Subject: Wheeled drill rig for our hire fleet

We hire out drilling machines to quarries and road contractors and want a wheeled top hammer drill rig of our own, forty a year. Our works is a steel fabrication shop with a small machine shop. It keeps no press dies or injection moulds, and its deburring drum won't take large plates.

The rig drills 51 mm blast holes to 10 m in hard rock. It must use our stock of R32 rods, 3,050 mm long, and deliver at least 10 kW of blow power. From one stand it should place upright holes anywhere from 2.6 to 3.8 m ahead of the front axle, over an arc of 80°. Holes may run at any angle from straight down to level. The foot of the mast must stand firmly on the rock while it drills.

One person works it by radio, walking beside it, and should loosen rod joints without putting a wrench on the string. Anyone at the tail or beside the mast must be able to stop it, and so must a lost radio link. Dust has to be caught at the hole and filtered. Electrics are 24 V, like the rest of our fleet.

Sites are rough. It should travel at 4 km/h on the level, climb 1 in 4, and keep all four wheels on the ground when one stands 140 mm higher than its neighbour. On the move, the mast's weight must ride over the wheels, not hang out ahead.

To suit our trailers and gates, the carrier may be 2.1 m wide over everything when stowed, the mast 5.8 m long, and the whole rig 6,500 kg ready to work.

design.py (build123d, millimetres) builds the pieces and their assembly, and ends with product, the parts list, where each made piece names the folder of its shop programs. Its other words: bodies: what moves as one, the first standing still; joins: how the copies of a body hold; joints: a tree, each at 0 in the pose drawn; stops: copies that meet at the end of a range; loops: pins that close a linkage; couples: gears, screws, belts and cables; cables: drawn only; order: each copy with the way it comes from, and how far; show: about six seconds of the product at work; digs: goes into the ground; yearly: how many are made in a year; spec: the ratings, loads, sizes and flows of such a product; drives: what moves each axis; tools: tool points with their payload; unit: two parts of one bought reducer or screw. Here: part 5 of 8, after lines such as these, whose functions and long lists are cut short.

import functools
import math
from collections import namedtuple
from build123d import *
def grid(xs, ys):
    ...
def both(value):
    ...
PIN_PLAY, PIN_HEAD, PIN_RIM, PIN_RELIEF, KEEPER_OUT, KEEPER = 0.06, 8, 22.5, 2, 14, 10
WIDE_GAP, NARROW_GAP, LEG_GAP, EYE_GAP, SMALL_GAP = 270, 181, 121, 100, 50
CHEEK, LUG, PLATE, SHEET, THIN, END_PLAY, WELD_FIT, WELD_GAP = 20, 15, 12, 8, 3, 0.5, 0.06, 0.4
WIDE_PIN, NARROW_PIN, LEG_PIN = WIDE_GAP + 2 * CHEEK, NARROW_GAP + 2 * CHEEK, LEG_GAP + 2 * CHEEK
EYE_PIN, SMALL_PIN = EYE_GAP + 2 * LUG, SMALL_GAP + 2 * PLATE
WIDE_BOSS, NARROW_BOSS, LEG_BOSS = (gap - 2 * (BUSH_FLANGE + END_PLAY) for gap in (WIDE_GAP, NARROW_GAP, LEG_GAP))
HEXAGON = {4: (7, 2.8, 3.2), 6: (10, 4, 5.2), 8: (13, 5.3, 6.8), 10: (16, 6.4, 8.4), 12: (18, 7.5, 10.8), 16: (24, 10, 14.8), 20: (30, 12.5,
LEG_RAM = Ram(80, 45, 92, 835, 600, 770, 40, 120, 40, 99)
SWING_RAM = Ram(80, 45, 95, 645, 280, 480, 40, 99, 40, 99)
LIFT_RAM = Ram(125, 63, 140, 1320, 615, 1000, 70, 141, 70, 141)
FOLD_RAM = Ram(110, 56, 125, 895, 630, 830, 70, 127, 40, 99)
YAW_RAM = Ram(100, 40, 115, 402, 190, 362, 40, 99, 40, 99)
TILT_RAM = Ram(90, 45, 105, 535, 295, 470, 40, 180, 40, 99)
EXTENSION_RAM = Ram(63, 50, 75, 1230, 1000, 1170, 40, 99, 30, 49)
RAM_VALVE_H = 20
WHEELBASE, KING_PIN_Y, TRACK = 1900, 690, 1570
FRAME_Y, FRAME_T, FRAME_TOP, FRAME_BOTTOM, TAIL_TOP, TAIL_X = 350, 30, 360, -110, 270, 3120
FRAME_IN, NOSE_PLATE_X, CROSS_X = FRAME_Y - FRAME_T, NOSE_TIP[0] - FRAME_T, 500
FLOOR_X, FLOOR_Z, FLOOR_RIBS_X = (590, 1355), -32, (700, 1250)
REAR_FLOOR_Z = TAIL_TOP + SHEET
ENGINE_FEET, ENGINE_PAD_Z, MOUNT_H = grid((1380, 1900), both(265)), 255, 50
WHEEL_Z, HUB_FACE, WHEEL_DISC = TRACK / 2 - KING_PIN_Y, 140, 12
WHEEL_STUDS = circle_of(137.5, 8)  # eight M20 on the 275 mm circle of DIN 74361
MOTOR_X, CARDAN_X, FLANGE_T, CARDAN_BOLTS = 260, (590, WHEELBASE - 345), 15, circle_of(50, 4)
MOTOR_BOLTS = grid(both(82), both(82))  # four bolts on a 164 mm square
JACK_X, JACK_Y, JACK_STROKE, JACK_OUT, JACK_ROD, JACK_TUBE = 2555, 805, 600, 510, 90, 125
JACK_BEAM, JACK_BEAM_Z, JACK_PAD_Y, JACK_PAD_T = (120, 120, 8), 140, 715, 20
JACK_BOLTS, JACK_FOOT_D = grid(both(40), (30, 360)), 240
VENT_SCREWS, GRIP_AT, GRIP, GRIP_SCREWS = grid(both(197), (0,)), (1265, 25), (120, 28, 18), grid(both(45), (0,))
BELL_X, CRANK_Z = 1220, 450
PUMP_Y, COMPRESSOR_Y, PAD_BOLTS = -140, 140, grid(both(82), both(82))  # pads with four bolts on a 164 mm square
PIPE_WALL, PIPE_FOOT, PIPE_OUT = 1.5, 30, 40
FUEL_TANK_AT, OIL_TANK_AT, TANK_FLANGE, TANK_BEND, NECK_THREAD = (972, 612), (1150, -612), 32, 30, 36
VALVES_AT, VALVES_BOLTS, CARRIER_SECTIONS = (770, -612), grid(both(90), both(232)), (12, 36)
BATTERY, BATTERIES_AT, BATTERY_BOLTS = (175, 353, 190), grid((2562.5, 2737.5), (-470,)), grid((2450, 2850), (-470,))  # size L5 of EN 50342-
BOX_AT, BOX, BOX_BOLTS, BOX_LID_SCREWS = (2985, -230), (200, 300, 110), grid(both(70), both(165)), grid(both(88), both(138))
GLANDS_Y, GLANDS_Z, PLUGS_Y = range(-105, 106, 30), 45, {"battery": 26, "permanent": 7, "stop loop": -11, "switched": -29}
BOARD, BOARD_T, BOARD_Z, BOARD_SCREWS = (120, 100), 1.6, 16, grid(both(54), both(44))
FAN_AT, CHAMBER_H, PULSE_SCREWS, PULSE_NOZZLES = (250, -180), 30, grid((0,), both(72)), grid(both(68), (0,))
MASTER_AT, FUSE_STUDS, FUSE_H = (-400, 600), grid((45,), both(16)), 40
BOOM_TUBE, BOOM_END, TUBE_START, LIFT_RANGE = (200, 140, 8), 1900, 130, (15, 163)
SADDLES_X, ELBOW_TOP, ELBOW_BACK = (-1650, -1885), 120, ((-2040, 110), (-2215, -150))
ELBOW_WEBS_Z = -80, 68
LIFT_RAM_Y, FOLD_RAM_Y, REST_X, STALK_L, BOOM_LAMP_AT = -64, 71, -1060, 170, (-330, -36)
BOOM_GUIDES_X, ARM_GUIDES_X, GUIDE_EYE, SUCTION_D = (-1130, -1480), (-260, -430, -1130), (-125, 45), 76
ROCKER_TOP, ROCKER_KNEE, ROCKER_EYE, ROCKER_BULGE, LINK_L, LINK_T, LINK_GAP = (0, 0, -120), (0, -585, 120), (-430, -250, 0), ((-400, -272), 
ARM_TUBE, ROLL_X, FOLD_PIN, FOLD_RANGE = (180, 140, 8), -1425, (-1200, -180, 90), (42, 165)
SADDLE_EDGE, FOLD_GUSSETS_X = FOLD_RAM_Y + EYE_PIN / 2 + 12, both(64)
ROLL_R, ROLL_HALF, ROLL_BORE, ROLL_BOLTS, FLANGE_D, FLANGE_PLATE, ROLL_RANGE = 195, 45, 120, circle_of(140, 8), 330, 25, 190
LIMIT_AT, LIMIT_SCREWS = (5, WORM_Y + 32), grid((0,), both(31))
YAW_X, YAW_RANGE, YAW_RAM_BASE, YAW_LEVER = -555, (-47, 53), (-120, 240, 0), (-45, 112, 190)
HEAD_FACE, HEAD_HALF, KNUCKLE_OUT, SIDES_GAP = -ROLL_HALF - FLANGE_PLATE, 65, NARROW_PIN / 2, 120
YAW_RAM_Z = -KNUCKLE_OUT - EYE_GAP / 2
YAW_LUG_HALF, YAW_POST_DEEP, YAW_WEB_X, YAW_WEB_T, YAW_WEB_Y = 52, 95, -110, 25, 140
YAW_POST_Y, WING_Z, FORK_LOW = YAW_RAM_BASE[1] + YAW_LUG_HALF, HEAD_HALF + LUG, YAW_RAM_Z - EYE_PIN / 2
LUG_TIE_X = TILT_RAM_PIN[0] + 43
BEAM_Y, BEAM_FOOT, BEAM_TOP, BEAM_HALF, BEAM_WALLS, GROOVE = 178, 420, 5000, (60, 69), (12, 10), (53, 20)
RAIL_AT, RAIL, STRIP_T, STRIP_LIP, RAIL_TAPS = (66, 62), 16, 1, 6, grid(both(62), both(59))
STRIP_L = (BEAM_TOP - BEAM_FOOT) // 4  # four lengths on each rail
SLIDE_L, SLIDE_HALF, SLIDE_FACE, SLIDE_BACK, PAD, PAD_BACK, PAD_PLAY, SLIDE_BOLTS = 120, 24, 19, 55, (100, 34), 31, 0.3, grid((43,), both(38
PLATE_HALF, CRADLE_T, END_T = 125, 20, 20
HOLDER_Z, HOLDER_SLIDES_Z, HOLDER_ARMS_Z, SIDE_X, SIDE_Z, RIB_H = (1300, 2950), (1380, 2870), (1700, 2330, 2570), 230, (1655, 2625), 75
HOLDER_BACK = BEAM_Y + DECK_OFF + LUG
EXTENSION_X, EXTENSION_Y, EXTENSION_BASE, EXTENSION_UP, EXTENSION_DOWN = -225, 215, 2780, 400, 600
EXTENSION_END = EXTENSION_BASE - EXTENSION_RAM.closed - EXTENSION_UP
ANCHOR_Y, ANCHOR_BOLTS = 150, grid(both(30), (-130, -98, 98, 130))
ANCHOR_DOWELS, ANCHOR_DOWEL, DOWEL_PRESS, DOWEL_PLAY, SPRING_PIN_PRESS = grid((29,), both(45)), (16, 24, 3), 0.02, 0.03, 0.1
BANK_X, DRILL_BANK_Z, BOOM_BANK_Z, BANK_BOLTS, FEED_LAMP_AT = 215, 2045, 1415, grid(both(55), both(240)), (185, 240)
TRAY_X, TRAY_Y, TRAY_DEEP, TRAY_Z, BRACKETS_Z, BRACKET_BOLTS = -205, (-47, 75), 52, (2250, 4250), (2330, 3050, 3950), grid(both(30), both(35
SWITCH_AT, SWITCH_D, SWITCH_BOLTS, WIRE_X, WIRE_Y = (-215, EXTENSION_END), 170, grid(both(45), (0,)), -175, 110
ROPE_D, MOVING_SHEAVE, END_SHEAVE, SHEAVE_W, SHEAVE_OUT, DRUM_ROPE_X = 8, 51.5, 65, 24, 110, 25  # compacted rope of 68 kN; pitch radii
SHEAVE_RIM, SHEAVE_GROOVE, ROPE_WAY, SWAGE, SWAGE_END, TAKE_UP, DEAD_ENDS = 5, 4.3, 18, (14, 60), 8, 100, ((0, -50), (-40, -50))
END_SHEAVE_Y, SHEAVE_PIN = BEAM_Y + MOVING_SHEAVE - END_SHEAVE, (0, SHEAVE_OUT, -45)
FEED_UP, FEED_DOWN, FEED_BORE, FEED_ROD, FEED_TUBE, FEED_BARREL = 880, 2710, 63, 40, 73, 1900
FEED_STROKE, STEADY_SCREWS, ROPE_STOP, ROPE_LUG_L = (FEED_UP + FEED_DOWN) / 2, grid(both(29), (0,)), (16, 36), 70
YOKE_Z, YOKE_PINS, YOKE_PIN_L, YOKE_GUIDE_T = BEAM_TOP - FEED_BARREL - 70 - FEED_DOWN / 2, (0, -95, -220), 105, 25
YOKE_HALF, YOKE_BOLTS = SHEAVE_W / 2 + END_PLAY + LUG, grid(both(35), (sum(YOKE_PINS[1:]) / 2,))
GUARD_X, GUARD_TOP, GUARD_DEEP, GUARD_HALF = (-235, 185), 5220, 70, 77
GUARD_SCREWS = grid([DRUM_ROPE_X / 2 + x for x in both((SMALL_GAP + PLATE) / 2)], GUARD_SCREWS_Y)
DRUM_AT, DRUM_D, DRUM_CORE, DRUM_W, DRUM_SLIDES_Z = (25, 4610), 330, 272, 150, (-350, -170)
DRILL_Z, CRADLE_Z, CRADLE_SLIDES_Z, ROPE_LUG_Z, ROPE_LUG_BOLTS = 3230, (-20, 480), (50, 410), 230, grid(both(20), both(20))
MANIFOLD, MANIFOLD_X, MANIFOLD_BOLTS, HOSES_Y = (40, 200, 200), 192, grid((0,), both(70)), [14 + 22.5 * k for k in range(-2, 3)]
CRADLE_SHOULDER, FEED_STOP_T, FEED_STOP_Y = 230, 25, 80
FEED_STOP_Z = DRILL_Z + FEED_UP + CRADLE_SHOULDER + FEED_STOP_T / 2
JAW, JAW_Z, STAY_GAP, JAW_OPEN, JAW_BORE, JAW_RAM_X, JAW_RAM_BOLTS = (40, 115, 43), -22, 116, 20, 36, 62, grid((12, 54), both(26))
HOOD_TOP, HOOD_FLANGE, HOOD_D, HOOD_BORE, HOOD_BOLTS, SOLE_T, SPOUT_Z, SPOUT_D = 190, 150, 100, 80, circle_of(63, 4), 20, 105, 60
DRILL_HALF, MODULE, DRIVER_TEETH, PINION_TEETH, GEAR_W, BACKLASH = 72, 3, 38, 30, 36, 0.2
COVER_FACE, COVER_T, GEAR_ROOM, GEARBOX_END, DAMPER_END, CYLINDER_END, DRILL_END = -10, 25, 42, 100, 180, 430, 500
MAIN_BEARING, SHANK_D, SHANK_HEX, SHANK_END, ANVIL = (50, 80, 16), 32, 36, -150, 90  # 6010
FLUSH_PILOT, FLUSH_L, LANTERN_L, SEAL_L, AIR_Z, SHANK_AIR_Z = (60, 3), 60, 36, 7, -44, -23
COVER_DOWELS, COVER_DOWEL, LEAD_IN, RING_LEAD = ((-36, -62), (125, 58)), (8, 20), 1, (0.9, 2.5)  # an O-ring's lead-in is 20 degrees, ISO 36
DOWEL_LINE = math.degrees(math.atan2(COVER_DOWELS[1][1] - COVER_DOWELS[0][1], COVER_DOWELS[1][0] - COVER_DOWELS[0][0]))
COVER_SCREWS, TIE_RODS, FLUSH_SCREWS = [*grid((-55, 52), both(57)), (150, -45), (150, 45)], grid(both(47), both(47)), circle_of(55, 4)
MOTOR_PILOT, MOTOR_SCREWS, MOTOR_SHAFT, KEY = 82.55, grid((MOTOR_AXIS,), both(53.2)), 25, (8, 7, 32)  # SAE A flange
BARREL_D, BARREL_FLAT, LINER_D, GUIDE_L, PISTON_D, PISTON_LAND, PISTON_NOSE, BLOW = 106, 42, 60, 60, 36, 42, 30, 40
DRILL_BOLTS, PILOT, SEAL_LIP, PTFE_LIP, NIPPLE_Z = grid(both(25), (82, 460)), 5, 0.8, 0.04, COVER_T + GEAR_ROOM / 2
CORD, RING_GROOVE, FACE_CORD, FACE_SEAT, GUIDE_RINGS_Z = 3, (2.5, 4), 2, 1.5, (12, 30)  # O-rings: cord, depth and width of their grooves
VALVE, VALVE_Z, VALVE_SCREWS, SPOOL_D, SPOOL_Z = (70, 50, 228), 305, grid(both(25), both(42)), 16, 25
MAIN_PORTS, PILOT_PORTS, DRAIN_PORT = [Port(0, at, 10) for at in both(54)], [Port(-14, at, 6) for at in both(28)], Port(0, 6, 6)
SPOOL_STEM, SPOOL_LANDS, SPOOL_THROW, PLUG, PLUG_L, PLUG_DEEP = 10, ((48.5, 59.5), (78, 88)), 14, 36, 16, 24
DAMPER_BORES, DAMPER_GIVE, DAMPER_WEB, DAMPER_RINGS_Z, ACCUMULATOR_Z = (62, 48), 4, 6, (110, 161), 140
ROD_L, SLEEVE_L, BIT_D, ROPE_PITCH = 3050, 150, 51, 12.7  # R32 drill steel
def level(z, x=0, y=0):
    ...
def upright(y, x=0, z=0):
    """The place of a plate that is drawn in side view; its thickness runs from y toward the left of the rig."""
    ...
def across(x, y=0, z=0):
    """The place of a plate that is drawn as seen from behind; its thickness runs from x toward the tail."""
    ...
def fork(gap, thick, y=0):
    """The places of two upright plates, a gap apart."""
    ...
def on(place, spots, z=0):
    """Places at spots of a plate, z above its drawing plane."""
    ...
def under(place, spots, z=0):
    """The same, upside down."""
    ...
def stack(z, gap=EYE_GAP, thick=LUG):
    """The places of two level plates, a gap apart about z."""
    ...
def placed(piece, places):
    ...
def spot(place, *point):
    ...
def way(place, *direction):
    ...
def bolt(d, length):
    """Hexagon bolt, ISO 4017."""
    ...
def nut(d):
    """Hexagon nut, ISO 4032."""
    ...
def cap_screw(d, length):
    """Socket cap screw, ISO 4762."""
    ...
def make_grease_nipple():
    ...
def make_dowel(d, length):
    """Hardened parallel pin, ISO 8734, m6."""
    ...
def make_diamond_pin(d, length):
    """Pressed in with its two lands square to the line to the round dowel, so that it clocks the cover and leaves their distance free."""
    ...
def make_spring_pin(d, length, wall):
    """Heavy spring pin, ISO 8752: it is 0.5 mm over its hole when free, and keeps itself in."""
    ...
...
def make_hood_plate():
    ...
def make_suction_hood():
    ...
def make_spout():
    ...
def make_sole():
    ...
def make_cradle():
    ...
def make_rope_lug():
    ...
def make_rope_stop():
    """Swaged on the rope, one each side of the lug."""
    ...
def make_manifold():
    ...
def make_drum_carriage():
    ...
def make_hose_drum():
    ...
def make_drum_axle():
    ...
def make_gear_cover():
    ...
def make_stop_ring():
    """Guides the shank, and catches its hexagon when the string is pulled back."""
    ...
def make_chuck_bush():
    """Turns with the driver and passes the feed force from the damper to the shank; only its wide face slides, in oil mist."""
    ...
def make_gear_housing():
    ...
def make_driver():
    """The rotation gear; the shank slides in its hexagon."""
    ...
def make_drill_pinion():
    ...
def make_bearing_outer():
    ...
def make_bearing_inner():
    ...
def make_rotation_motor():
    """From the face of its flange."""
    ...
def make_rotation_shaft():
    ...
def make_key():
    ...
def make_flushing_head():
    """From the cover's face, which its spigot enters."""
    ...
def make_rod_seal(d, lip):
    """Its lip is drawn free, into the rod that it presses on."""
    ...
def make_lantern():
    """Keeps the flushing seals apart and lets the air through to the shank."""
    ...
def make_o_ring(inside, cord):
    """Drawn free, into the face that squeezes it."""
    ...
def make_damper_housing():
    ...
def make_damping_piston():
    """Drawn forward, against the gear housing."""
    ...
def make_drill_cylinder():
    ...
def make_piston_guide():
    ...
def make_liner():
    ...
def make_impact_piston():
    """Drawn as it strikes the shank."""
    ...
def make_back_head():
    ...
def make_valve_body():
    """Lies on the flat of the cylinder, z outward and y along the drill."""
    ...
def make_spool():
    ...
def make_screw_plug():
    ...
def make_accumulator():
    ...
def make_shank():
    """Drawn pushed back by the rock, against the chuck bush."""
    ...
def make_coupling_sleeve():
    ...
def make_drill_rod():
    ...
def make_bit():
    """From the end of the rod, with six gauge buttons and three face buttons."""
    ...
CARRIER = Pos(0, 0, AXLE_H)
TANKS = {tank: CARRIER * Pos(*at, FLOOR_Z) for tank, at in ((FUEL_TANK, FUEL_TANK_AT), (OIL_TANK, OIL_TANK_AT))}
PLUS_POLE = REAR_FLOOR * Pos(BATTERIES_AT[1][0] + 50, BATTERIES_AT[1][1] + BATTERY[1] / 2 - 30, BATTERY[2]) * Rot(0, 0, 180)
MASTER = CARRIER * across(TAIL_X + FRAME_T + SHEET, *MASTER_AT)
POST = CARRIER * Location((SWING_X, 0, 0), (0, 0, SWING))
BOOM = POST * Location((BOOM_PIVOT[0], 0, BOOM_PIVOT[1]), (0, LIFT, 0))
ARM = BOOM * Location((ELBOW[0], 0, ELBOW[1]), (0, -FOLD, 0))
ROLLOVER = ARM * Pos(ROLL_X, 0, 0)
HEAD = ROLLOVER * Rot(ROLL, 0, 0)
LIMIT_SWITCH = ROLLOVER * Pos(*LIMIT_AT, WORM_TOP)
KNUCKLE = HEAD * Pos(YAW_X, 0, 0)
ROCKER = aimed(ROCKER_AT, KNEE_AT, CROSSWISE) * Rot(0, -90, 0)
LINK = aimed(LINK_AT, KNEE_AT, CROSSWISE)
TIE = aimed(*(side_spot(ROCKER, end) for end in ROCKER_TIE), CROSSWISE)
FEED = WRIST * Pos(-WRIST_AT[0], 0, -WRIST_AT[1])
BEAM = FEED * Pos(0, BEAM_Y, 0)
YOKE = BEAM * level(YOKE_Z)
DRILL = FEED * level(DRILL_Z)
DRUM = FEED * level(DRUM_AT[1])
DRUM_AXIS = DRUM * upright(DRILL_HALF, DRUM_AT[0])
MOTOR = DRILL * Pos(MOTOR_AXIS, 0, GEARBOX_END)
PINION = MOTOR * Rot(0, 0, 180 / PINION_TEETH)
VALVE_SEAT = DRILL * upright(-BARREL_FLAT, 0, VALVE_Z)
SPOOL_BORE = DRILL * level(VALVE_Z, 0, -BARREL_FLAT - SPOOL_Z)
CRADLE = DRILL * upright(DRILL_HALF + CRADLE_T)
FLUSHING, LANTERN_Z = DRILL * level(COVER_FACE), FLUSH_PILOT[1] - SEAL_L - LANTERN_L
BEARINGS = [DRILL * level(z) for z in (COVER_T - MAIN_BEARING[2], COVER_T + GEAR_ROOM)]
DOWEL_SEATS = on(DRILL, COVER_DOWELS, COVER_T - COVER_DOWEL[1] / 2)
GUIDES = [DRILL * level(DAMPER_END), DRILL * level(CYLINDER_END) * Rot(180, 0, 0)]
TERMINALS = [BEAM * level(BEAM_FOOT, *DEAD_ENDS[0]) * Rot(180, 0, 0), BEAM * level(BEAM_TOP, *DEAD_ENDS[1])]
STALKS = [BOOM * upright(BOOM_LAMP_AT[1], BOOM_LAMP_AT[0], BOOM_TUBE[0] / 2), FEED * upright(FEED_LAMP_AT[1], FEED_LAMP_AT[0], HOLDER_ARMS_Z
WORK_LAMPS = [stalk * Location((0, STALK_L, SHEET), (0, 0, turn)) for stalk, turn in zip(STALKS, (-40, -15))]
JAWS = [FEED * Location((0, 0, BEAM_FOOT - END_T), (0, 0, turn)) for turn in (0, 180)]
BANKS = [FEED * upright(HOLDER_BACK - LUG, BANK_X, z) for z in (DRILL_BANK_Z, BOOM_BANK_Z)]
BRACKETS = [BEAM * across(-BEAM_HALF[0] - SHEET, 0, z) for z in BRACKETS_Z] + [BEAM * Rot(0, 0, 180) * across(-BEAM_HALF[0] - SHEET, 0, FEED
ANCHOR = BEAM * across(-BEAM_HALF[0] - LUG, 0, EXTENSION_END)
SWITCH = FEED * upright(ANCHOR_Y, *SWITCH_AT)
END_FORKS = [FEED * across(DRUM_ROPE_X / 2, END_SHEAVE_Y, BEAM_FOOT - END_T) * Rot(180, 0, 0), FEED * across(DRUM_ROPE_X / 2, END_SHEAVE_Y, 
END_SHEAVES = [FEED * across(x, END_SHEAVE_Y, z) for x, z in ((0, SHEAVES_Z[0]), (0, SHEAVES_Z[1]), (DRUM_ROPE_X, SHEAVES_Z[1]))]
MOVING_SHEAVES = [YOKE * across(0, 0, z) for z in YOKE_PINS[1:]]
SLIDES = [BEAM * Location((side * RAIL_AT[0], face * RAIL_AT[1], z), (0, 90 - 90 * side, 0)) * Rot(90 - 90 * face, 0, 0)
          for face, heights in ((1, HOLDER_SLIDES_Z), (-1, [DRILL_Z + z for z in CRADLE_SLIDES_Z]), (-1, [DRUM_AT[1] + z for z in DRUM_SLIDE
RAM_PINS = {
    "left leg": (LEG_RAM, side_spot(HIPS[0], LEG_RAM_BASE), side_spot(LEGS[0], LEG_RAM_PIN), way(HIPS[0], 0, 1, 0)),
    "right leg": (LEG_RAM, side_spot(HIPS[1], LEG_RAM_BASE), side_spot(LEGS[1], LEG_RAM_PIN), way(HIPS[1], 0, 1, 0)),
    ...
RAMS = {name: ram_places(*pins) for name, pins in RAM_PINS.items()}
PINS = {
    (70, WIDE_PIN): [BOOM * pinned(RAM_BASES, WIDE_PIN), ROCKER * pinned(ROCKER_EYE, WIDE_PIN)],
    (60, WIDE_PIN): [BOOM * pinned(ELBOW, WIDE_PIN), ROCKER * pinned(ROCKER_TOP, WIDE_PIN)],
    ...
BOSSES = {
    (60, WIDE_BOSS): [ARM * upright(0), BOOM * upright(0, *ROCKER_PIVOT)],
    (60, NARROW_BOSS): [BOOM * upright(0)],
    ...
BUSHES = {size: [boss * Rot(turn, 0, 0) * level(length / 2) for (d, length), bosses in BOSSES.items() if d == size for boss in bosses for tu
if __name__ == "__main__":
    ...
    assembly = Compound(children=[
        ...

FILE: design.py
        *placed(make_root_plate(), [link * place for link in (BOOM, ARM) for place in fork(BOOM_TUBE[1], PLATE)]),  # Root plate
        *placed(make_elbow_saddle(), [BOOM * across(x) for x in SADDLES_X]),  # Elbow saddle
        *placed(make_elbow_web(), [BOOM * level(z, 0, y) for y in (-WIDE_GAP / 2, BOOM_TUBE[1] / 2) for z in ELBOW_WEBS_Z]),  # Elbow web
        *placed(make_elbow_cheek(), [BOOM * place for place in fork(WIDE_GAP, CHEEK)]),  # Elbow cheek
        BOOM * upright(0) * make_elbow_back(),  # Elbow back-1
        BOOM * across(REST_X) * make_boom_rest(),  # Boom rest-1
        *placed(make_hose_guide(), (*[BOOM * across(x, 0, BOOM_TUBE[0] / 2) for x in BOOM_GUIDES_X], *[ARM * across(x, 0, ARM_TUBE[0] / 2) for x in ARM_GUIDES_X])),  # Hose guide
        *placed(make_lamp_stalk(), STALKS),  # Lamp stalk
        *placed(make_work_lamp(), WORK_LAMPS),  # Work lamp
        *placed(bolt(10, 20), [lamp * level(-SHEET) * Rot(180, 0, 0) for lamp in WORK_LAMPS]),  # Work lamp screw
        *placed(make_rocker_plate(), [ROCKER * place for place in fork(WIDE_GAP, CHEEK)]),  # Rocker plate
        TIE * make_rocker_tie(),  # Rocker tie-1
        *placed(make_link_plate(), [LINK * place for place in fork(LINK_GAP, LINK_T)]),  # Link plate
        ROCKER * upright((WIDE_GAP - FOLD_RAM.base_eye) / 2, *ROCKER_EYE[:2]) * make_spacer(70, FOLD_RAM.base_eye),  # Rod spacer-1
        ARM * Rot(0, -90, 0) * make_arm_tube(),  # Arm tube-1
        ARM * level(-ARM_TUBE[0] / 2 - LUG, FOLD_PIN[0]) * make_fold_saddle(),  # Fold saddle-1
        *placed(make_fold_gusset(), [ARM * across(FOLD_PIN[0] + x - PLATE / 2) for x in FOLD_GUSSETS_X]),  # Fold gusset
        *placed(make_fold_lug(), [ARM * place * Location(FOLD_PIN[:2], -90) for place in fork(EYE_GAP, LUG, FOLD_RAM_Y)]),  # Fold lug
        ROLLOVER * across(ROLL_HALF) * make_arm_flange(),  # Arm flange-1
        ROLLOVER * make_rollover_housing(),  # Rollover housing-1
        HEAD * make_rollover_wheel(),  # Rollover wheel-1
        LIMIT_SWITCH * make_limit_switch(),  # Limit switch-1
        *placed(cap_screw(6, 16), on(LIMIT_SWITCH, LIMIT_SCREWS, 5)),  # Limit switch screw
        *placed(bolt(16, 50), on(ROLLOVER * across(-HEAD_FACE), ROLL_BOLTS)),  # Rollover bolt
        *placed(bolt(16, 50), under(HEAD * across(HEAD_FACE), ROLL_BOLTS)),  # Head bolt
        HEAD * across(HEAD_FACE) * make_head_flange(),  # Head flange-1
        HEAD * level(HEAD_HALF) * make_head_top(),  # Head top-1
        HEAD * level(-HEAD_HALF - LUG) * make_head_bottom(),  # Head bottom-1
        *placed(make_head_web(), [HEAD * place for place in fork(SIDES_GAP, SHEET)]),  # Head web
        HEAD * upright(SHEET / 2, 0, HEAD_HALF + LUG) * make_head_gusset(),  # Head gusset-1
        *placed(make_yaw_lug(), [HEAD * place * Location(YAW_RAM_BASE[:2], 180) for place in stack(YAW_RAM_Z)]),  # Yaw lug
        HEAD * upright(YAW_POST_Y + CHEEK) * make_yaw_post(),  # Yaw post-1
        *placed(make_head_wing(), [HEAD * place for place in stack(0, 2 * WING_Z, PLATE)]),  # Head wing
        KNUCKLE * level(NARROW_GAP / 2) * make_knuckle_top(),  # Knuckle top-1
        KNUCKLE * level(-KNUCKLE_OUT) * make_knuckle_bottom(),  # Knuckle bottom-1
        *placed(make_knuckle_side(), [KNUCKLE * place for place in fork(SIDES_GAP, CHEEK)]),  # Knuckle side
        *placed(make_tilt_lug(), [KNUCKLE * place for place in fork(EYE_GAP, LUG)]),  # Tilt lug
        KNUCKLE * stack(YAW_RAM_Z)[1] * make_yaw_lever(),  # Yaw lever-1
        KNUCKLE * across(YAW_WEB_X) * make_yaw_web(),  # Yaw web-1
        KNUCKLE * across(LUG_TIE_X) * make_lug_tie(),  # Lug tie-1
        *placed(make_boss(60, WIDE_BOSS), BOSSES[60, WIDE_BOSS]),  # Wide boss 60
        *placed(make_boss(60, NARROW_BOSS), BOSSES[60, NARROW_BOSS]),  # Narrow boss 60
        *placed(make_boss(50, WIDE_BOSS), BOSSES[50, WIDE_BOSS]),  # Wide boss 50
        *placed(make_boss(50, NARROW_BOSS), BOSSES[50, NARROW_BOSS]),  # Narrow boss 50
        *placed(make_boss(40, LEG_BOSS), BOSSES[40, LEG_BOSS]),  # Leg boss 40
        *placed(make_bush(60), BUSHES[60]),  # Bush 60
        *placed(make_bush(50), BUSHES[50]),  # Bush 50
        *placed(make_bush(40), BUSHES[40]),  # Bush 40
        *placed(make_pin(70, WIDE_PIN), PINS[70, WIDE_PIN]),  # Wide pin 70
        *placed(make_pin(60, WIDE_PIN), PINS[60, WIDE_PIN]),  # Wide pin 60
        *placed(make_pin(60, NARROW_PIN), PINS[60, NARROW_PIN]),  # Narrow pin 60
        *placed(make_pin(50, WIDE_PIN), PINS[50, WIDE_PIN]),  # Wide pin 50
        *placed(make_pin(50, NARROW_PIN), PINS[50, NARROW_PIN]),  # Narrow pin 50
        *placed(make_pin(40, LEG_PIN), PINS[40, LEG_PIN]),  # Leg pin 40
        *placed(make_pin(40, EYE_PIN), PINS[40, EYE_PIN]),  # Eye pin 40
        *placed(make_pin(40, NARROW_PIN), PINS[40, NARROW_PIN]),  # Narrow pin 40
        *placed(make_pin(30, SMALL_PIN), PINS[30, SMALL_PIN]),  # Small pin 30
        *placed(bolt(10, 20), [pin * Pos(d / 2 + KEEPER_OUT, 0, PIN_HEAD) for (d, _), pins in PINS.items() for pin in pins]),  # Keeper screw
        *placed(make_grease_nipple(), (*[pin * level(PIN_HEAD) for pins in PINS.values() for pin in pins], DRILL * upright(-DRILL_HALF, 0, NIPPLE_Z))),  # Grease nipple
        *placed(make_barrel(LEG_RAM), (RAMS["left leg"][0], RAMS["right leg"][0])),  # Leg barrel
        *placed(make_piston_rod(LEG_RAM), (RAMS["left leg"][1], RAMS["right leg"][1])),  # Leg piston rod
        RAMS["swing"][0] * make_barrel(SWING_RAM),  # Swing barrel-1
        RAMS["swing"][1] * make_piston_rod(SWING_RAM),  # Swing piston rod-1
        RAMS["lift"][0] * make_barrel(LIFT_RAM),  # Lift barrel-1
        RAMS["lift"][1] * make_piston_rod(LIFT_RAM),  # Lift piston rod-1
        RAMS["fold"][0] * make_barrel(FOLD_RAM),  # Fold barrel-1
        RAMS["fold"][1] * make_piston_rod(FOLD_RAM),  # Fold piston rod-1
        RAMS["feed swing"][0] * make_barrel(YAW_RAM),  # Feed swing barrel-1
        RAMS["feed swing"][1] * make_piston_rod(YAW_RAM),  # Feed swing piston rod-1
        RAMS["tilt"][0] * make_barrel(TILT_RAM),  # Tilt barrel-1
        RAMS["tilt"][1] * make_piston_rod(TILT_RAM),  # Tilt piston rod-1
        RAMS["extension"][0] * make_barrel(EXTENSION_RAM),  # Extension barrel-1
        RAMS["extension"][1] * make_piston_rod(EXTENSION_RAM),  # Extension piston rod-1
        FEED * upright(HOLDER_BACK) * make_holder_base(),  # Holder base-1
        *placed(make_holder_rib(), [FEED * across(x) for x in (-EYE_PIN / 2, EYE_GAP / 2)]),  # Holder rib
        *placed(make_holder_arm(), [FEED * level(z) for z in HOLDER_ARMS_Z]),  # Holder arm
        FEED * across(SIDE_X) * make_holder_side(),  # Holder side-1
        *placed(make_holder_cheek(), [FEED * place for place in fork(NARROW_GAP, CHEEK)]),  # Holder cheek
        *placed(make_holder_gusset(), [FEED * level(z) for z in HOLDER_ARMS_Z]),  # Holder gusset
        FEED * level(SIDE_Z[0]) * make_holder_end(),  # Holder end-1
        *placed(make_extension_lug(), [FEED * across(EXTENSION_X, EXTENSION_Y, EXTENSION_BASE) * place * Rot(0, 0, 180) for place in stack(0)]),  # Extension lug
        *placed(make_valve_shelf(), [bank * level(-SHEET) for bank in BANKS]),  # Valve shelf
        BANKS[0] * make_drill_valves(),  # Drill valves-1
        BANKS[1] * make_boom_valves(),  # Boom valves-1
        *placed(bolt(8, 20), [place for bank in BANKS for place in on(bank, BANK_BOLTS, 12)]),  # Valve bolt
        *placed(make_slide_block(), SLIDES),  # Slide block
        *placed(make_slide_pad(), SLIDES),  # Slide pad
        *placed(bolt(12, 65), [place for slide in SLIDES for place in on(slide * upright(-SLIDE_HALF), SLIDE_BOLTS)]),  # Slide bolt
        BEAM * make_feed_beam(),  # Feed beam-1
        *placed(make_rail_strip(), [BEAM * Location((side * RAIL_AT[0], y, z), (0, 0, 90 - 90 * side)) for z in range(BEAM_FOOT, BEAM_TOP, STRIP_L) for side in (-1, 1) for y in both(RAIL_AT[1])]),  # Rail strip
        FEED * level(BEAM_TOP) * make_top_plate(),  # Top plate-1
        *placed(make_top_sheave_lug(), [END_FORKS[1] * place for place in stack(0, SMALL_GAP, PLATE)]),  # Top sheave lug
        FEED * across(GUARD_X[0], END_SHEAVE_Y, GUARD_TOP) * make_top_guard(),  # Top guard-1
        FEED * level(BEAM_FOOT - END_T) * make_foot_end(),  # Foot end-1
        *placed(make_foot_sheave_lug(), [END_FORKS[0] * place for place in stack(0, SMALL_GAP, PLATE)]),  # Foot sheave lug
        *placed(make_foot_stay(), [FEED * place for place in fork(STAY_GAP, PLATE)]),  # Foot stay
        FEED * level(HOOD_TOP) * make_hood_plate(),  # Hood plate-1
        *placed(cap_screw(12, 45), under(BEAM, RAIL_TAPS, BEAM_FOOT - END_T) + on(BEAM, RAIL_TAPS, BEAM_TOP + END_T)),  # End screw
        *placed(make_sheave(END_SHEAVE), END_SHEAVES),  # End sheave
        *placed(make_sheave(MOVING_SHEAVE), MOVING_SHEAVES),  # Moving sheave
        *placed(make_sheave_bush(), [sheave * level(-10) for sheave in END_SHEAVES + MOVING_SHEAVES]),  # Sheave bush
        END_SHEAVES[0] * level(DRUM_ROPE_X) * make_spacer(30, SHEAVE_W),  # Sheave spacer-1
        TERMINALS[0] * make_rope_terminal(),  # Rope terminal-1
        TERMINALS[1] * make_rope_terminal(TAKE_UP),  # Rope tensioner-1
        *placed(nut(12), [terminal * level(END_T) for terminal in TERMINALS]),  # Rope nut
        *placed(nut(12), [terminal * level(END_T + HEXAGON[12][2]) for terminal in TERMINALS]),  # Rope lock nut
        BEAM * level(BEAM_TOP) * make_feed_barrel(),  # Feed barrel-1
        BEAM * level(BEAM_TOP - FEED_BARREL - PLATE) * make_barrel_steady(),  # Barrel steady-1
        *placed(cap_screw(6, 20), under(BEAM, STEADY_SCREWS, BEAM_TOP - FEED_BARREL - PLATE)),  # Steady screw
        YOKE * make_feed_rod(),  # Feed piston rod-1
        BEAM * level(BEAM_TOP + END_T) * cap_screw(16, 45),  # Feed cylinder bolt-1
        *placed(make_yoke_plate(), [YOKE * across(0) * place for place in stack(0, SHEAVE_W + 2 * END_PLAY)]),  # Yoke plate
        *placed(make_yoke_guide(), [YOKE * across(0) * place for place in stack(0, 2 * YOKE_HALF, YOKE_GUIDE_T)]),  # Yoke guide
        *placed(make_spacer(8.6, SHEAVE_W + 2 * END_PLAY), on(YOKE * across(0), YOKE_BOLTS)),  # Yoke spacer
        *placed(bolt(8, 65), on(YOKE * across(YOKE_HALF), YOKE_BOLTS)),  # Yoke bolt
        *placed(nut(8), under(YOKE * across(-YOKE_HALF), YOKE_BOLTS)),  # Yoke nut
        *placed(make_yoke_pin(), [YOKE * across(0, 0, z) for z in YOKE_PINS]),  # Yoke pin
        ANCHOR * make_anchor_plate(),  # Anchor plate-1
        *placed(make_anchor_lug(), [FEED * across(EXTENSION_X, 0, EXTENSION_END) * place for place in stack(0, SMALL_GAP, PLATE)]),  # Anchor lug
        *placed(bolt(8, 25), under(ANCHOR, ANCHOR_BOLTS)),  # Anchor bolt
        *placed(make_spring_pin(*ANCHOR_DOWEL), on(ANCHOR, ANCHOR_DOWELS, 2)),  # Anchor dowel
        *placed(make_bracket_foot(), BRACKETS),  # Bracket foot
        *placed(make_tray_bracket(), [FEED * level(z - SHEET / 2) for z in BRACKETS_Z]),  # Tray bracket
        FEED * level(TRAY_Z[0]) * make_hose_tray(),  # Hose tray-1
        FEED * level(TRAY_Z[0] - SHEET) * make_bulkhead(),  # Bulkhead-1
        FEED * upright(TRAY_Y[1] + SHEET) * make_tray_stay(),  # Tray stay-1
        FEED * upright(ANCHOR_Y + CHEEK, 0, EXTENSION_END) * make_anchor_arm(),  # Anchor arm-1
        FEED * level(FEED_STOP_Z - FEED_STOP_T / 2) * make_feed_stop(),  # Feed stop-1
        *placed(bolt(8, 20), [place for bracket in BRACKETS for place in under(bracket, BRACKET_BOLTS)]),  # Bracket bolt
        *placed(bolt(6, 16), on(FEED * level(GUARD_TOP, 0, END_SHEAVE_Y), GUARD_SCREWS)),  # Guard screw
        SWITCH * make_trip_switch(),  # Trip switch-1
        *placed(cap_screw(8, 25), on(SWITCH, SWITCH_BOLTS, 10)),  # Switch screw
        *placed(make_jaw_barrel(), [jaw * Pos(JAW_RAM_X, 0, 0) for jaw in JAWS]),  # Jaw barrel
        *placed(make_jaw_rod(), [jaw * Pos(JAW_RAM_X, 0, JAW_Z) for jaw in JAWS]),  # Jaw piston rod
        *placed(make_jaw(), [jaw * Pos(END_PLAY, 0, JAW_Z) for jaw in JAWS]),  # Jaw
        *placed(cap_screw(10, 60), under(JAWS[0], jaw_ram_bolts(), 2 * JAW_Z)),  # Jaw screw
        FEED * make_suction_hood(),  # Suction hood-1
        FEED * level(SPOUT_Z) * make_spout(),  # Spout-1
        FEED * make_sole(),  # Sole-1
        *placed(bolt(10, 25), under(FEED, HOOD_BOLTS, HOOD_TOP - 12)),  # Hood screw
        CRADLE * make_cradle(),  # Cradle-1
        CRADLE * Pos(0, ROPE_LUG_Z, -LUG) * make_rope_lug(),  # Rope lug-1
        *placed(make_rope_stop(), [DRILL * level(ROPE_LUG_Z, 0, END_SHEAVE_Y - END_SHEAVE) * Rot(turn, 0, 0) * level(ROPE_LUG_L / 2) for turn in (0, 180)]),  # Rope stop
        *placed(bolt(10, 35), on(CRADLE * Pos(0, ROPE_LUG_Z), ROPE_LUG_BOLTS, CRADLE_T)),  # Rope lug bolt
        DRILL * Pos(MANIFOLD_X, 0, 0) * make_manifold(),  # Manifold-1
        *placed(bolt(10, 40), under(CRADLE * Pos(MANIFOLD_X, MANIFOLD[2] / 2), MANIFOLD_BOLTS)),  # Manifold bolt
        DRUM * upright(DRILL_HALF + CRADLE_T) * make_drum_carriage(),  # Drum carriage-1
        DRUM_AXIS * level(END_PLAY) * make_hose_drum(),  # Hose drum-1
        DRUM_AXIS * make_drum_axle(),  # Drum axle-1
        DRUM_AXIS * level(-CRADLE_T) * Rot(180, 0, 0) * bolt(12, 40),  # Drum bolt-1
        DRILL * make_gear_cover(),  # Gear cover-1
        DRILL * make_gear_housing(),  # Gear housing-1
        *placed(make_bearing_outer(), BEARINGS),  # Bearing outer ring
        *placed(make_bearing_inner(), BEARINGS),  # Bearing inner ring
        DRILL * make_driver(),  # Driver gear-1
        PINION * level(COVER_T + 1 - GEARBOX_END) * make_drill_pinion(),  # Pinion-1
        MOTOR * make_rotation_motor(),  # Rotation motor-1
        PINION * make_rotation_shaft(),  # Rotation shaft-1
        PINION * Pos(MOTOR_SHAFT / 2 - 4, 0, COVER_T + 5 - GEARBOX_END) * make_key(),  # Key-1
        *placed(cap_screw(12, 30), on(DRILL, MOTOR_SCREWS, GEARBOX_END + 14)),  # Motor screw
        *placed(cap_screw(10, 50), under(FLUSHING, COVER_SCREWS)),  # Gear cover screw
        DOWEL_SEATS[0] * make_dowel(*COVER_DOWEL),  # Cover dowel-1
        DOWEL_SEATS[1] * Rot(0, 0, DOWEL_LINE) * make_diamond_pin(*COVER_DOWEL),  # Cover diamond pin-1
        DRILL * make_stop_ring(),  # Stop ring-1
        DRILL * make_chuck_bush(),  # Chuck bush-1
        FLUSHING * make_flushing_head(),  # Flushing head-1
        *placed(make_rod_seal(SHANK_D, SEAL_LIP), [FLUSHING * level(LANTERN_Z - SEAL_L), FLUSHING * level(FLUSH_PILOT[1]) * Rot(180, 0, 0)]),  # Flushing seal
        FLUSHING * level(LANTERN_Z) * make_lantern(),  # Lantern ring-1
        *placed(cap_screw(10, 35), under(FLUSHING, FLUSH_SCREWS, -15)),  # Flushing screw
        DRILL * make_damper_housing(),  # Damper housing-1
        DRILL * make_damping_piston(),  # Damping piston-1
        DRILL * level(DAMPER_RINGS_Z[0]) * make_o_ring(DAMPER_BORES[0] - 2 * RING_GROOVE[0], CORD),  # Front damper O-ring-1
        DRILL * level(DAMPER_RINGS_Z[1]) * make_o_ring(DAMPER_BORES[1] - 2 * RING_GROOVE[0], CORD),  # Rear damper O-ring-1
        *placed(make_o_ring(LINER_D - 2 * RING_GROOVE[0], CORD), [guide * level(z) for guide in GUIDES for z in GUIDE_RINGS_Z]),  # Guide O-ring
        *placed(make_o_ring(MAIN_PORTS[0].d + 2, FACE_CORD), on(VALVE_SEAT, [port[:2] for port in MAIN_PORTS], FACE_CORD / 2 - FACE_SEAT)),  # Port O-ring
        *placed(make_o_ring(PILOT_PORTS[0].d + 2, FACE_CORD), on(VALVE_SEAT, [port[:2] for port in PILOT_PORTS], FACE_CORD / 2 - FACE_SEAT)),  # Pilot O-ring

        DRILL * make_drill_cylinder(),  # Drill cylinder-1
        *placed(make_piston_guide(), GUIDES),  # Piston guide
        *placed(make_rod_seal(PISTON_D, PTFE_LIP), GUIDES),  # Piston seal
        DRILL * make_liner(),  # Liner-1
        DRILL * make_impact_piston(),  # Impact piston-1
        DRILL * make_back_head(),  # Back head-1
        *placed(bolt(12, 415), on(DRILL, TIE_RODS, DRILL_END)),  # Side bolt
        VALVE_SEAT * make_valve_body(),  # Valve body-1
        SPOOL_BORE * level(-SPOOL_THROW / 2) * make_spool(),  # Spool-1
        *placed(make_screw_plug(), [SPOOL_BORE * Rot(turn, 0, 0) * level(VALVE[2] / 2) for turn in (0, 180)]),  # Screw plug
        *placed(cap_screw(8, 60), on(VALVE_SEAT, VALVE_SCREWS, VALVE[1])),  # Valve screw
        *placed(make_accumulator(), [VALVE_SEAT * level(VALVE[1]), DRILL * upright(-BARREL_FLAT, 0, ACCUMULATOR_Z)]),  # Accumulator
        *placed(bolt(12, 35), under(CRADLE, DRILL_BOLTS)),  # Drill bolt
        DRILL * make_shank(),  # Shank adapter-1
        DRILL * level(SHANK_END) * make_coupling_sleeve(),  # Coupling sleeve-1
        DRILL * level(SHANK_END) * make_drill_rod(),  # Drill rod-1
        DRILL * level(SHANK_END - ROD_L) * make_bit(),  # Button bit-1
    ])

S355, ALLOY, CASE, BRONZE, ALUMINIUM, ACETAL = "structural steel S355", "alloy steel 42CrMo4", "case-hardening steel 16MnCr5", "phosphor bronze", "aluminium 6061-T6", "acetal (POM)"
GREY, DARK, BLACK, DRILL_GREY, NAVY, BLUE, YELLOW = "#5a5e65 paint", "#3c3e42 paint", "#262626 paint", "#33383d paint", "#2c4256 paint", "#2f5f9a paint", "#f2cf0a plastic"
COARSE = {4: 0.7, 6: 1, 8: 1.25, 10: 1.5, 12: 1.75, 16: 2, 20: 2.5}


def xyz(vector):
    return [round(value, 5) for value in vector]


def copies(name, *numbers):
    """Copies of a piece by number; a pair is a run from one to the other."""
    return [f"{name}-{k}" for n in numbers or (1,) for k in (range(n[0], n[1] + 1) if isinstance(n, tuple) else (n,))]


def made(name, material, finish, **more):
    return {name: {"folder": name.lower().replace(" ", "_"), "material": material, "finish": finish, **more}}


def bought(name, sold_as, finish, material, grams, **more):
    return {name: {"bought": sold_as, "finish": finish, "material": material, "grams": grams, **more}}


def standard(size, *names):
    return {name: {"bought": size} for name in names}


def tapped(d, mouths, run, pitch=None, male=False):
    return [{"male": male, "d": d, "pitch": pitch or COARSE[d], "from": xyz(mouth), "to": xyz(Vector(mouth) + run)} for mouth in mouths]


def studs(d, roots, run, pitch=None):
    return tapped(d, roots, run, pitch, male=True)


def ram_name(ram):
    return f"hydraulic cylinder {ram.bore}/{ram.rod} x {ram.stroke}, 210 bar, with bushed eyes and load-holding valve"


def joined(how, copy, *others):
    return [[copy, other, how] for other in others]


def joint(kind, name, base, moves, at, axis, span=None, **more):
    return {"name": name, "type": kind, "on": base, "moves": moves, "at": xyz(at), "axis": xyz(axis), **({"range": xyz(span)} if span else {}), **more}


def hinge(name, base, moves, place, axis, span=None, **more):
    return joint("hinge", name, base, moves, place.position, way(place, *axis), span, **more)


def slide(name, base, moves, place, axis, span, **more):
    return joint("slide", name, base, moves, place.position, way(place, *axis), span, **more)


def ram_joints(name, base):
    ram, start, end, pin = RAM_PINS[name]
    out = (end - start).length - ram.closed
    return [joint("hinge", f"{name} cylinder", base, f"{name} barrel", start, pin), slide(f"{name} stroke", f"{name} barrel", f"{name} rod", RAMS[name][0], X, (-out, ram.stroke - out))]


def loop(a, b, at, axis):
    return {"between": [a, b], "at": xyz(at), "axis": xyz(axis)}


def drive(name, fixed, moving, rated, peak, speed, brake=True):
    return {"joint": name, "by": [fixed, moving], "rated": rated, "peak": peak, "speed": speed, "brake": brake}


def put(what, place=None, axis=None, travel=None, *then, **more):
    """A step of the order; then holds further moves, for what can't come in straight."""
    if then:
        return {"put": what, "path": [xyz(way(place, *to) * far) for to, far in ((axis, travel), *then)]}
    return {"put": what, **({"from": xyz(way(place, *axis)), "travel": travel} if axis else {}), **more}


def group(name, *steps):
    return {"group": name, "steps": list(steps)}


X, Y, Z, BACK_X, BACK_Y, BACK_Z = (1, 0, 0), (0, 1, 0), (0, 0, 1), (-1, 0, 0), (0, -1, 0), (0, 0, -1)
SIDES, ENDS = ("left", "right"), ("front", "rear")
WHEELS = [(f"{end} {side}", end, "carrier" if end == "front" else "rear axle") for end in ENDS for side in SIDES]
RAM_LINKS = {"left leg": ("carrier", "left leg"), "right leg": ("carrier", "right leg"), "swing": ("carrier", "post"), "lift": ("boom", "rocker"), "fold": ("boom", "arm"),
             "feed swing": ("head", "knuckle"), "tilt": ("holder", "knuckle"), "extension": ("holder", "beam")}
AXLE_RATIO, HUB_RATIO = 10 / 3, 6


def cable(d, *runs, finish="black rubber"):
    """Each run is a body, a place and points in that place; at a point the cable follows the longer of its two stretches."""
    points = [(body, spot(place, *point)) for body, place, *run in runs for point in run]
    pulls = [Vector(), *((b - a) * (b - a).length ** 0.5 for (_, a), (_, b) in zip(points, points[1:])), Vector()]
    return {"d": d, "finish": finish, "through": [[body, xyz(at), xyz((before + after).normalized())] for (body, at), before, after in zip(points, pulls, pulls[1:])]}


def rope(*stations):
    """Each station is a body, a point of the feed and the way that the rope runs there."""
    return {"d": ROPE_D, "finish": "steel", "through": [[body, xyz(spot(FEED, *at)), xyz(way(FEED, *to))] for body, at, to in stations]}


def wrapped(body, x, y, z, r, turn, over):
    """Half a turn of a rope over (1) or under (-1) a sheave, toward +y (1) or -y (-1)."""
    return (body, (x, y - turn * r, z), (0, 0, over)), (body, (x, y, z + over * r), (0, turn, 0)), (body, (x, y + turn * r, z), (0, 0, -over))


def aboard(*points, by=(0, 0, 0)):
    return "carrier", CARRIER * Pos(*by), *points


def on_feed(body, *points, by=(0, 0, 0)):
    return body, FEED * Pos(*by), *points


def ram_port(name, port):
    """The last stretch of a hose, into the valve on a cylinder."""
    ram = RAM_PINS[name][0]
    x, z = ram.base_pin / 2 + 70 + 30 * port, ram.tube / 2 + RAM_VALVE_H
    return f"{name} barrel", RAMS[name][0], (x, 0, z + 70), (x, 0, z)


def ram_heel(name, port):
    """The same from over the base eye, where the folded boom leaves no room above the valve."""
    ram = RAM_PINS[name][0]
    y, z = 10 - 20 * port, (ram.tube + RAM_VALVE_H) / 2
    return f"{name} barrel", RAMS[name][0], (0, y, z + 2), (ram.base_pin / 2 + 45, y, z)


def from_carrier_valves(section, port):
    """Out of a section and through the frame's side, where each hose has its own place in the hose way."""
    count, pitch = CARRIER_SECTIONS
    x, y = VALVES_AT[0] + 10 + 40 * port, VALVES_AT[1] + (section - (count - 1) / 2) * pitch
    lane = (800 + 18 * (2 * (section % 2) + port - 1.5), 236 - 18 * (section // 2))
    return aboard((x, y, FLOOR_Z + 140), (x, y + 15, lane[1] - 10), (lane[0], -FRAME_Y - 20, lane[1]), (lane[0], 20 - FRAME_IN, lane[1]))


def from_bank(bank, port):
    """Out of the back of a valve bank on the holder."""
    x, z = 18 * (port % 2 * 2 - 1), 50 * (port // 2) - 175
    return "holder", BANKS[bank], (x, z, 0), (x, z - 15, -75)


def up_the_boom(y, z):
    """From the engine bay over the post and through the inner boom."""
    return (aboard((590, 0, 470), (500, 0, 620), by=(-z, y, z)), ("post", POST * Pos(z, y, z), (150, 0, 790)),
            ("boom", BOOM * Pos(0, y, z), (130, 0, 75), (0, 0, 80), (-130, 0, 25), (-260, 0, -55), (-440, 0, -68), (-1200, 0, -68), (-1880, 0, -55)))


def to_the_holder(y, across, high):
    """On round the elbow, through the outer boom and the rollover, and out under the head."""
    return (*up_the_boom(y, 0), ("boom", BOOM * Pos(0, y, 0), (-2060, 0, -110)), ("arm", ARM * Pos(0, y, 0), (80, 0, 30), (0, 0, 85), (-160, 0, 45), (-400, 0, 0)),
            ("arm", ROLLOVER * Pos(0, across, high), (250, 0, 0), (40, 0, 0)), ("head", HEAD * Pos(-high, across, high), (-90, 0, -5), (-165, 0, -95)))


def valve_port(side, at):
    return side * VALVE[0] / 2, -BARREL_FLAT - SPOOL_Z, VALVE_Z + at


def lanes(count, pitch):
    return [(k - (count - 1) / 2) * pitch for k in range(count)]


HOSE, TWIN = 14, list(enumerate(lanes(2, 16)))
BOOM_LINES = [to_the_holder(y, across, high) for y, (across, high) in zip(lanes(4, 30), grid(both(16), both(16)))]
HANGING_LOOPS = [((860, 60, 2400), (1010, 90, 2130), (1030, 120, 1820), (890, 170, 1670), (700, 240, 1620), (470, 360, 1700)),
                 ((820, 40, 2380), (960, 60, 2100), (990, 90, 1800), (900, 130, 1580), (680, 220, 1480), (440, 380, 1560))]
FEED_LOOP = (310, 400, 1500), (300, 390, 1230), (200, 370, 1050), (-60, 350, 1040), (-230, 320, 1200), (-330, 200, 1450), (-290, 60, 1800)
DRUM_R = DRUM_CORE / 2 + 12
GLANDS = [(BOX_AT[0] - BOX[0] / 2 + 4, BOX_AT[1] + y, REAR_FLOOR_Z + GLANDS_Z) for y in GLANDS_Y]
POLES = [(x + 50, y + side * (BATTERY[1] / 2 - 30), REAR_FLOOR_Z + BATTERY[2] + 18) for x, y in BATTERIES_AT for side in (-1, 1)]


def from_box(gland, plug):
    x, y, z = GLANDS[gland]
    return aboard((x + 48, BOX_AT[1] + PLUGS_Y[plug], z - 12), (x + 26, y, z), (x + 4, y, z), (x - 24, y, z), (x - 48, y, z + 45), (x - 48, y, z + 200))


def from_pipe(tank, k):
    x, y, _ = tank.pipes[k]
    return "carrier", TANKS[tank] * Pos(x, y, THIN + tank.high + PIPE_OUT), (0, 0, 0), (0, 0, 50)


def from_fuse(k):
    x, y = FUSE_STUDS[k]
    return "carrier", PLUS_POLE, (x, y, FUSE_H), (x + 5 - 35 * k, y - 30 * k, FUSE_H + 60)


def to_master(y, z):
    return "carrier", MASTER, (y, z, -70), (y, z, 0)


def turned_back(run):
    return *run[:2], *reversed(run[2:])


def forward(y, z):
    """From the tail through the cooler wall and along the left of the engine."""
    return aboard((2700, -320, 620), (2450, -345, 670), (2290, -400, 700), (2150, -400, 700), (1700, -400, 690), by=(0, y, z))

product = {
    "name": "Wheeled top hammer drill rig",
    "yearly": 40,
    "pieces": {
        # Frame
        **made("Right frame side", S355, GREY),
        **made("Left frame side", S355, GREY),
        **made("Deck", S355, GREY),
        **made("Nose plate", S355, GREY),
        **made("Tow lug", S355, GREY),
        **made("Cross plate", S355, GREY),
        **made("Belly plate", S355, GREY),
        **made("Axle pad", S355, GREY),
        **made("Axle hanger", S355, GREY),
        **made("Engine pad", S355, GREY),
        **made("Tail plate", S355, GREY),
        **made("Left floor", S355, GREY),
        **made("Right floor", S355, GREY),
        **made("Floor rib", S355, GREY),
        **made("Rear floor", S355, GREY),
        **made("Cooler wall", S355, GREY),
        **bought("Grommet", "rubber grommet for an 80 mm hole in 8 mm plate", "black rubber", "rubber EPDM", 45),
        **made("Side frame", S355, GREY),
        **made("Front mudguard", S355, DARK),
        **made("Rear mudguard", S355, DARK),
        **made("Jack beam", S355, GREY),
        **made("Jack pad", S355, GREY),
        **made("Cover stay", S355, GREY),
        **made("Cap stay", S355, GREY),
        **made("Leg lug", S355, GREY),
        **made("Swing lug", S355, GREY),
        # Legs and jacks
        **made("Leg tube", S355, GREY),
        **made("Leg cheek", S355, GREY),
        **made("Foot plate", S355, GREY),
        **made("Foot lug", S355, GREY),
        **bought("Jack barrel", "hydraulic jack cylinder 110/90 x 600 with foot and load-holding valve", BLACK, "steel", 32000, threads=tapped(16, [(x, JACK_PAD_Y + JACK_PAD_T - JACK_Y, z) for x, z in JACK_BOLTS], (0, 22, 0))),
        **bought("Jack rod", "hydraulic jack cylinder 110/90 x 600 with foot and load-holding valve", BLACK, "steel", 28000),
        # Axles and wheels
        **bought("Front axle", "drive axle with planetary hubs 20:1, steering cylinder, differential lock and spring brakes", BLACK, "ductile iron", 112000, threads=tapped(12, [(-MOTOR_X, y, z) for y, z in MOTOR_BOLTS], (25, 0, 0))),
        **bought("Rear axle", "drive axle with planetary hubs 20:1, steering cylinder, differential lock and spring brakes", BLACK, "ductile iron", 108000),
        **bought("Trunnion block", "drive axle with planetary hubs 20:1, steering cylinder, differential lock and spring brakes", BLACK, "ductile iron", 9000),
        **bought("Axle shaft", "drive axle with planetary hubs 20:1, steering cylinder, differential lock and spring brakes", "steel", "steel", 13000),
        **bought("Front pinion", "drive axle with planetary hubs 20:1, steering cylinder, differential lock and spring brakes", "steel", "steel", 1900),
        **bought("Rear pinion", "drive axle with planetary hubs 20:1, steering cylinder, differential lock and spring brakes", "steel", "steel", 4000, threads=tapped(10, [(CARDAN_X[1] - WHEELBASE, y, z) for y, z in CARDAN_BOLTS], (FLANGE_T, 0, 0))),
        **bought("Steering rod", "drive axle with planetary hubs 20:1, steering cylinder, differential lock and spring brakes", "chrome", "steel", 8000),
        **bought("Tie rod", "drive axle with planetary hubs 20:1, steering cylinder, differential lock and spring brakes", BLACK, "steel", 1300),
        **bought("Swivel", "drive axle with planetary hubs 20:1, steering cylinder, differential lock and spring brakes", BLACK, "ductile iron", 22000),
        **bought("Hub", "drive axle with planetary hubs 20:1, steering cylinder, differential lock and spring brakes", "#6c7074 paint", "ductile iron", 26000, threads=studs(20, [(x, y, HUB_FACE) for x, y in WHEEL_STUDS], (0, 0, 36))),
        **bought("Rim", "wheel with lugged tyre 12-16.5, eight holes on 275", "#aeb0a8 paint", "steel", 24000),
        **bought("Tyre", "wheel with lugged tyre 12-16.5, eight holes on 275", "black rubber", "rubber", 38000),
        **bought("Travel motor", "axial piston travel motor 80 cm3, 400 bar, with through shaft", BLACK, "cast iron", 30000),
        **bought("Travel rotor", "axial piston travel motor 80 cm3, 400 bar, with through shaft", "steel", "steel", 11000, threads=tapped(10, [(CARDAN_X[0] - MOTOR_X, y, z) for y, z in CARDAN_BOLTS], (-FLANGE_T, 0, 0))),
        **bought("Cardan shaft", "cardan shaft 965 long, flanges 125", BLACK, "steel", 19000),
        # Power pack
        **bought("Engine", "diesel engine 82 kW with pump drive, air cleaner, lagged silencer, starter and 24 V 55 A alternator", "#4a4f55 paint", "cast iron", 385000, threads=tapped(12, [(BELL_X, y, z) for at in (PUMP_Y, COMPRESSOR_Y) for y, z in moved(PAD_BOLTS, (at, CRANK_Z))], (28, 0, 0))),
        **bought("Air cleaner", "diesel engine 82 kW with pump drive, air cleaner, lagged silencer, starter and 24 V 55 A alternator", "black plastic", "PP", 6000),
        **bought("Silencer", "diesel engine 82 kW with pump drive, air cleaner, lagged silencer, starter and 24 V 55 A alternator", BLACK, "steel", 17000),
        **bought("Rain cap", "air intake rain cap 90 with band clamp", "#2f3a34 plastic", "PP", 700),
        **bought("Engine mount", "engine mount 75 x 50 with two M12 studs", "black rubber", "steel", 600, threads=studs(12, [(0, 0, 0)], (0, 0, -18)) + studs(12, [(0, 0, MOUNT_H)], (0, 0, 30))),
        **bought("Pumps", "hydraulic pump stack: travel pump with 24 V displacement control, load-sensing pump 210 bar and two gear pumps, that of the dust fan with a 24 V unloading valve", BLACK, "cast iron", 88000),
        **bought("Compressor", "screw compressor 50 l/s, 12 bar, with oil separator", "#6f757c paint", "cast iron", 78000),
        **bought("Cooler", "cooler pack for water, charge air and oil with hydraulic fan", BLACK, "aluminium", 52000),
        **made("Fuel tank bottom", S355, DARK),
        **made("Fuel tank shell", S355, DARK),
        **made("Fuel tank end", S355, DARK),
        **made("Oil tank bottom", S355, DARK),
        **made("Oil tank shell", S355, DARK),
        **made("Oil tank end", S355, DARK),
        **made("Fuel pipe", S355, DARK),
        **made("Suction pipe", S355, DARK),
        **made("Filter ring", S355, BLACK),
        **bought("Oil filter", "tank-top return filter, 250 l/min, 10 micron absolute, with bypass and flange gasket", BLACK, "aluminium", 4500),
        **bought("Drain plug", "magnetic drain plug M36x2 with sealing edge", "zinc steel", "steel", 230, threads=studs(NECK_THREAD, [(0, 0, 0)], (0, 0, -18), 2)),
        **bought("Lubricator", "rock drill lubricator, 6 l, with air-driven metering pump", BLACK, "steel", 9000),
        **standard("ISO4017 M8x16", "Oil filter bolt"),
        **standard("ISO4017 M8x12", "Lubricator bolt"),
        **made("Filler neck", S355, DARK),
        **bought("Filler cap", "filler cap with breather M36x2", "black plastic", "PA6", 120, threads=studs(NECK_THREAD, [(0, 0, 0)], (0, 0, -18), 2)),
        **bought("Carrier valves", "valve bank, 24 V, CAN: ten proportional sections, and two spring-return sections at 30 bar for brake release and differential locks", BLACK, "cast iron", 49000),
        # Electrics
        **made("Battery tray", S355, GREY),
        **bought("Battery", "starter battery 12 V 100 Ah", "black plastic", "PP", 24000),
        **bought("Terminal fuses", "battery terminal clamp with fuses of 400 A and 20 A", "#c0281e plastic", "PA6", 260),
        **made("Battery clamp", S355, DARK),
        **bought("Battery bolt", "battery hold-down bolt M8 x 210", "zinc steel", "steel", 88, threads=studs(8, [(0, 0, -170)], (0, 0, -40))),
        **bought("Control box", "sealed aluminium enclosure 200 x 300 x 114, IP66, with glands", "#9a9da0 paint", "aluminium", 2600, threads=tapped(6, [(x, y, BOX[2]) for x, y in BOX_LID_SCREWS], (0, 0, -20)) + tapped(4, [(x, y, BOARD_Z) for x, y in BOARD_SCREWS], (0, 0, -11))),
        **bought("Control box lid", "enclosure lid 200 x 300", "#9a9da0 paint", "aluminium", 640),
        **made("Stop board", "FR4", "green plastic"),
        **bought("Controller", "mobile machine controller 24 V, CAN, IP67", "aluminium", "aluminium", 1300),
        **bought("Receiver", "radio remote receiver 24 V, CAN, with stop relay", "black plastic", "PA6", 1100),
        # Dust collector
        **made("Collector ring", S355, DARK),
        **made("Collector casing", S355, DARK),
        **made("Collector lid", S355, DARK),
        **bought("Filter", "dust filter cartridge 4 m2 with flange", "#e8e4d8 plastic", "PP", 2400),
        **bought("Dust fan", "suction fan 580 l/s with hydraulic motor and clean air chamber", BLACK, "aluminium", 14000, threads=tapped(8, [(x, y, CHAMBER_H) for x, y in PULSE_SCREWS], (0, 0, -16))),
        **bought("Pulse valves", "filter cleaning unit: air reservoir 12 bar and two 24 V pulse valves", BLACK, "aluminium", 2400),
        **standard("ISO4017 M8x16", "Pulse valve bolt"),
        **made("Inlet stub", S355, DARK),
        **made("Hopper", "steel DC01", DARK),
        **bought("Duct sleeve", "rubber hose sleeve 76 x 70 with a worm-drive band clamp at each end", "black rubber", "rubber NR", 180),
        **bought("Cyclone", "cyclone pre-separator 220", DARK, "steel", 16000),
        **made("Dust flap", "rubber NR", "black rubber"),
        **bought("Flap washer", "large washer ISO 7093-1, 8.4 x 24 x 2", "zinc steel", "steel", 6),
        # Hood
        **made("Left cover", "ASA", YELLOW),
        **made("Right cover", "ASA", YELLOW),
        **made("Grille", S355, "#6a6c6a paint"),
        **made("Hatch", S355, "#6a6c6a paint"),
        **made("Vent", S355, "#6a6c6a paint"),
        **bought("Grip", "bridge handle 120, with M8 inserts", "black plastic", "PA6", 45, threads=tapped(8, [(x, y, 0) for x, y in GRIP_SCREWS], (0, 0, GRIP[2] - 4))),
        **bought("Hinge foot", "weld-on torque hinge 50 x 60, 1.5 Nm, with a stop at 90 degrees", BLACK, "steel", 50),
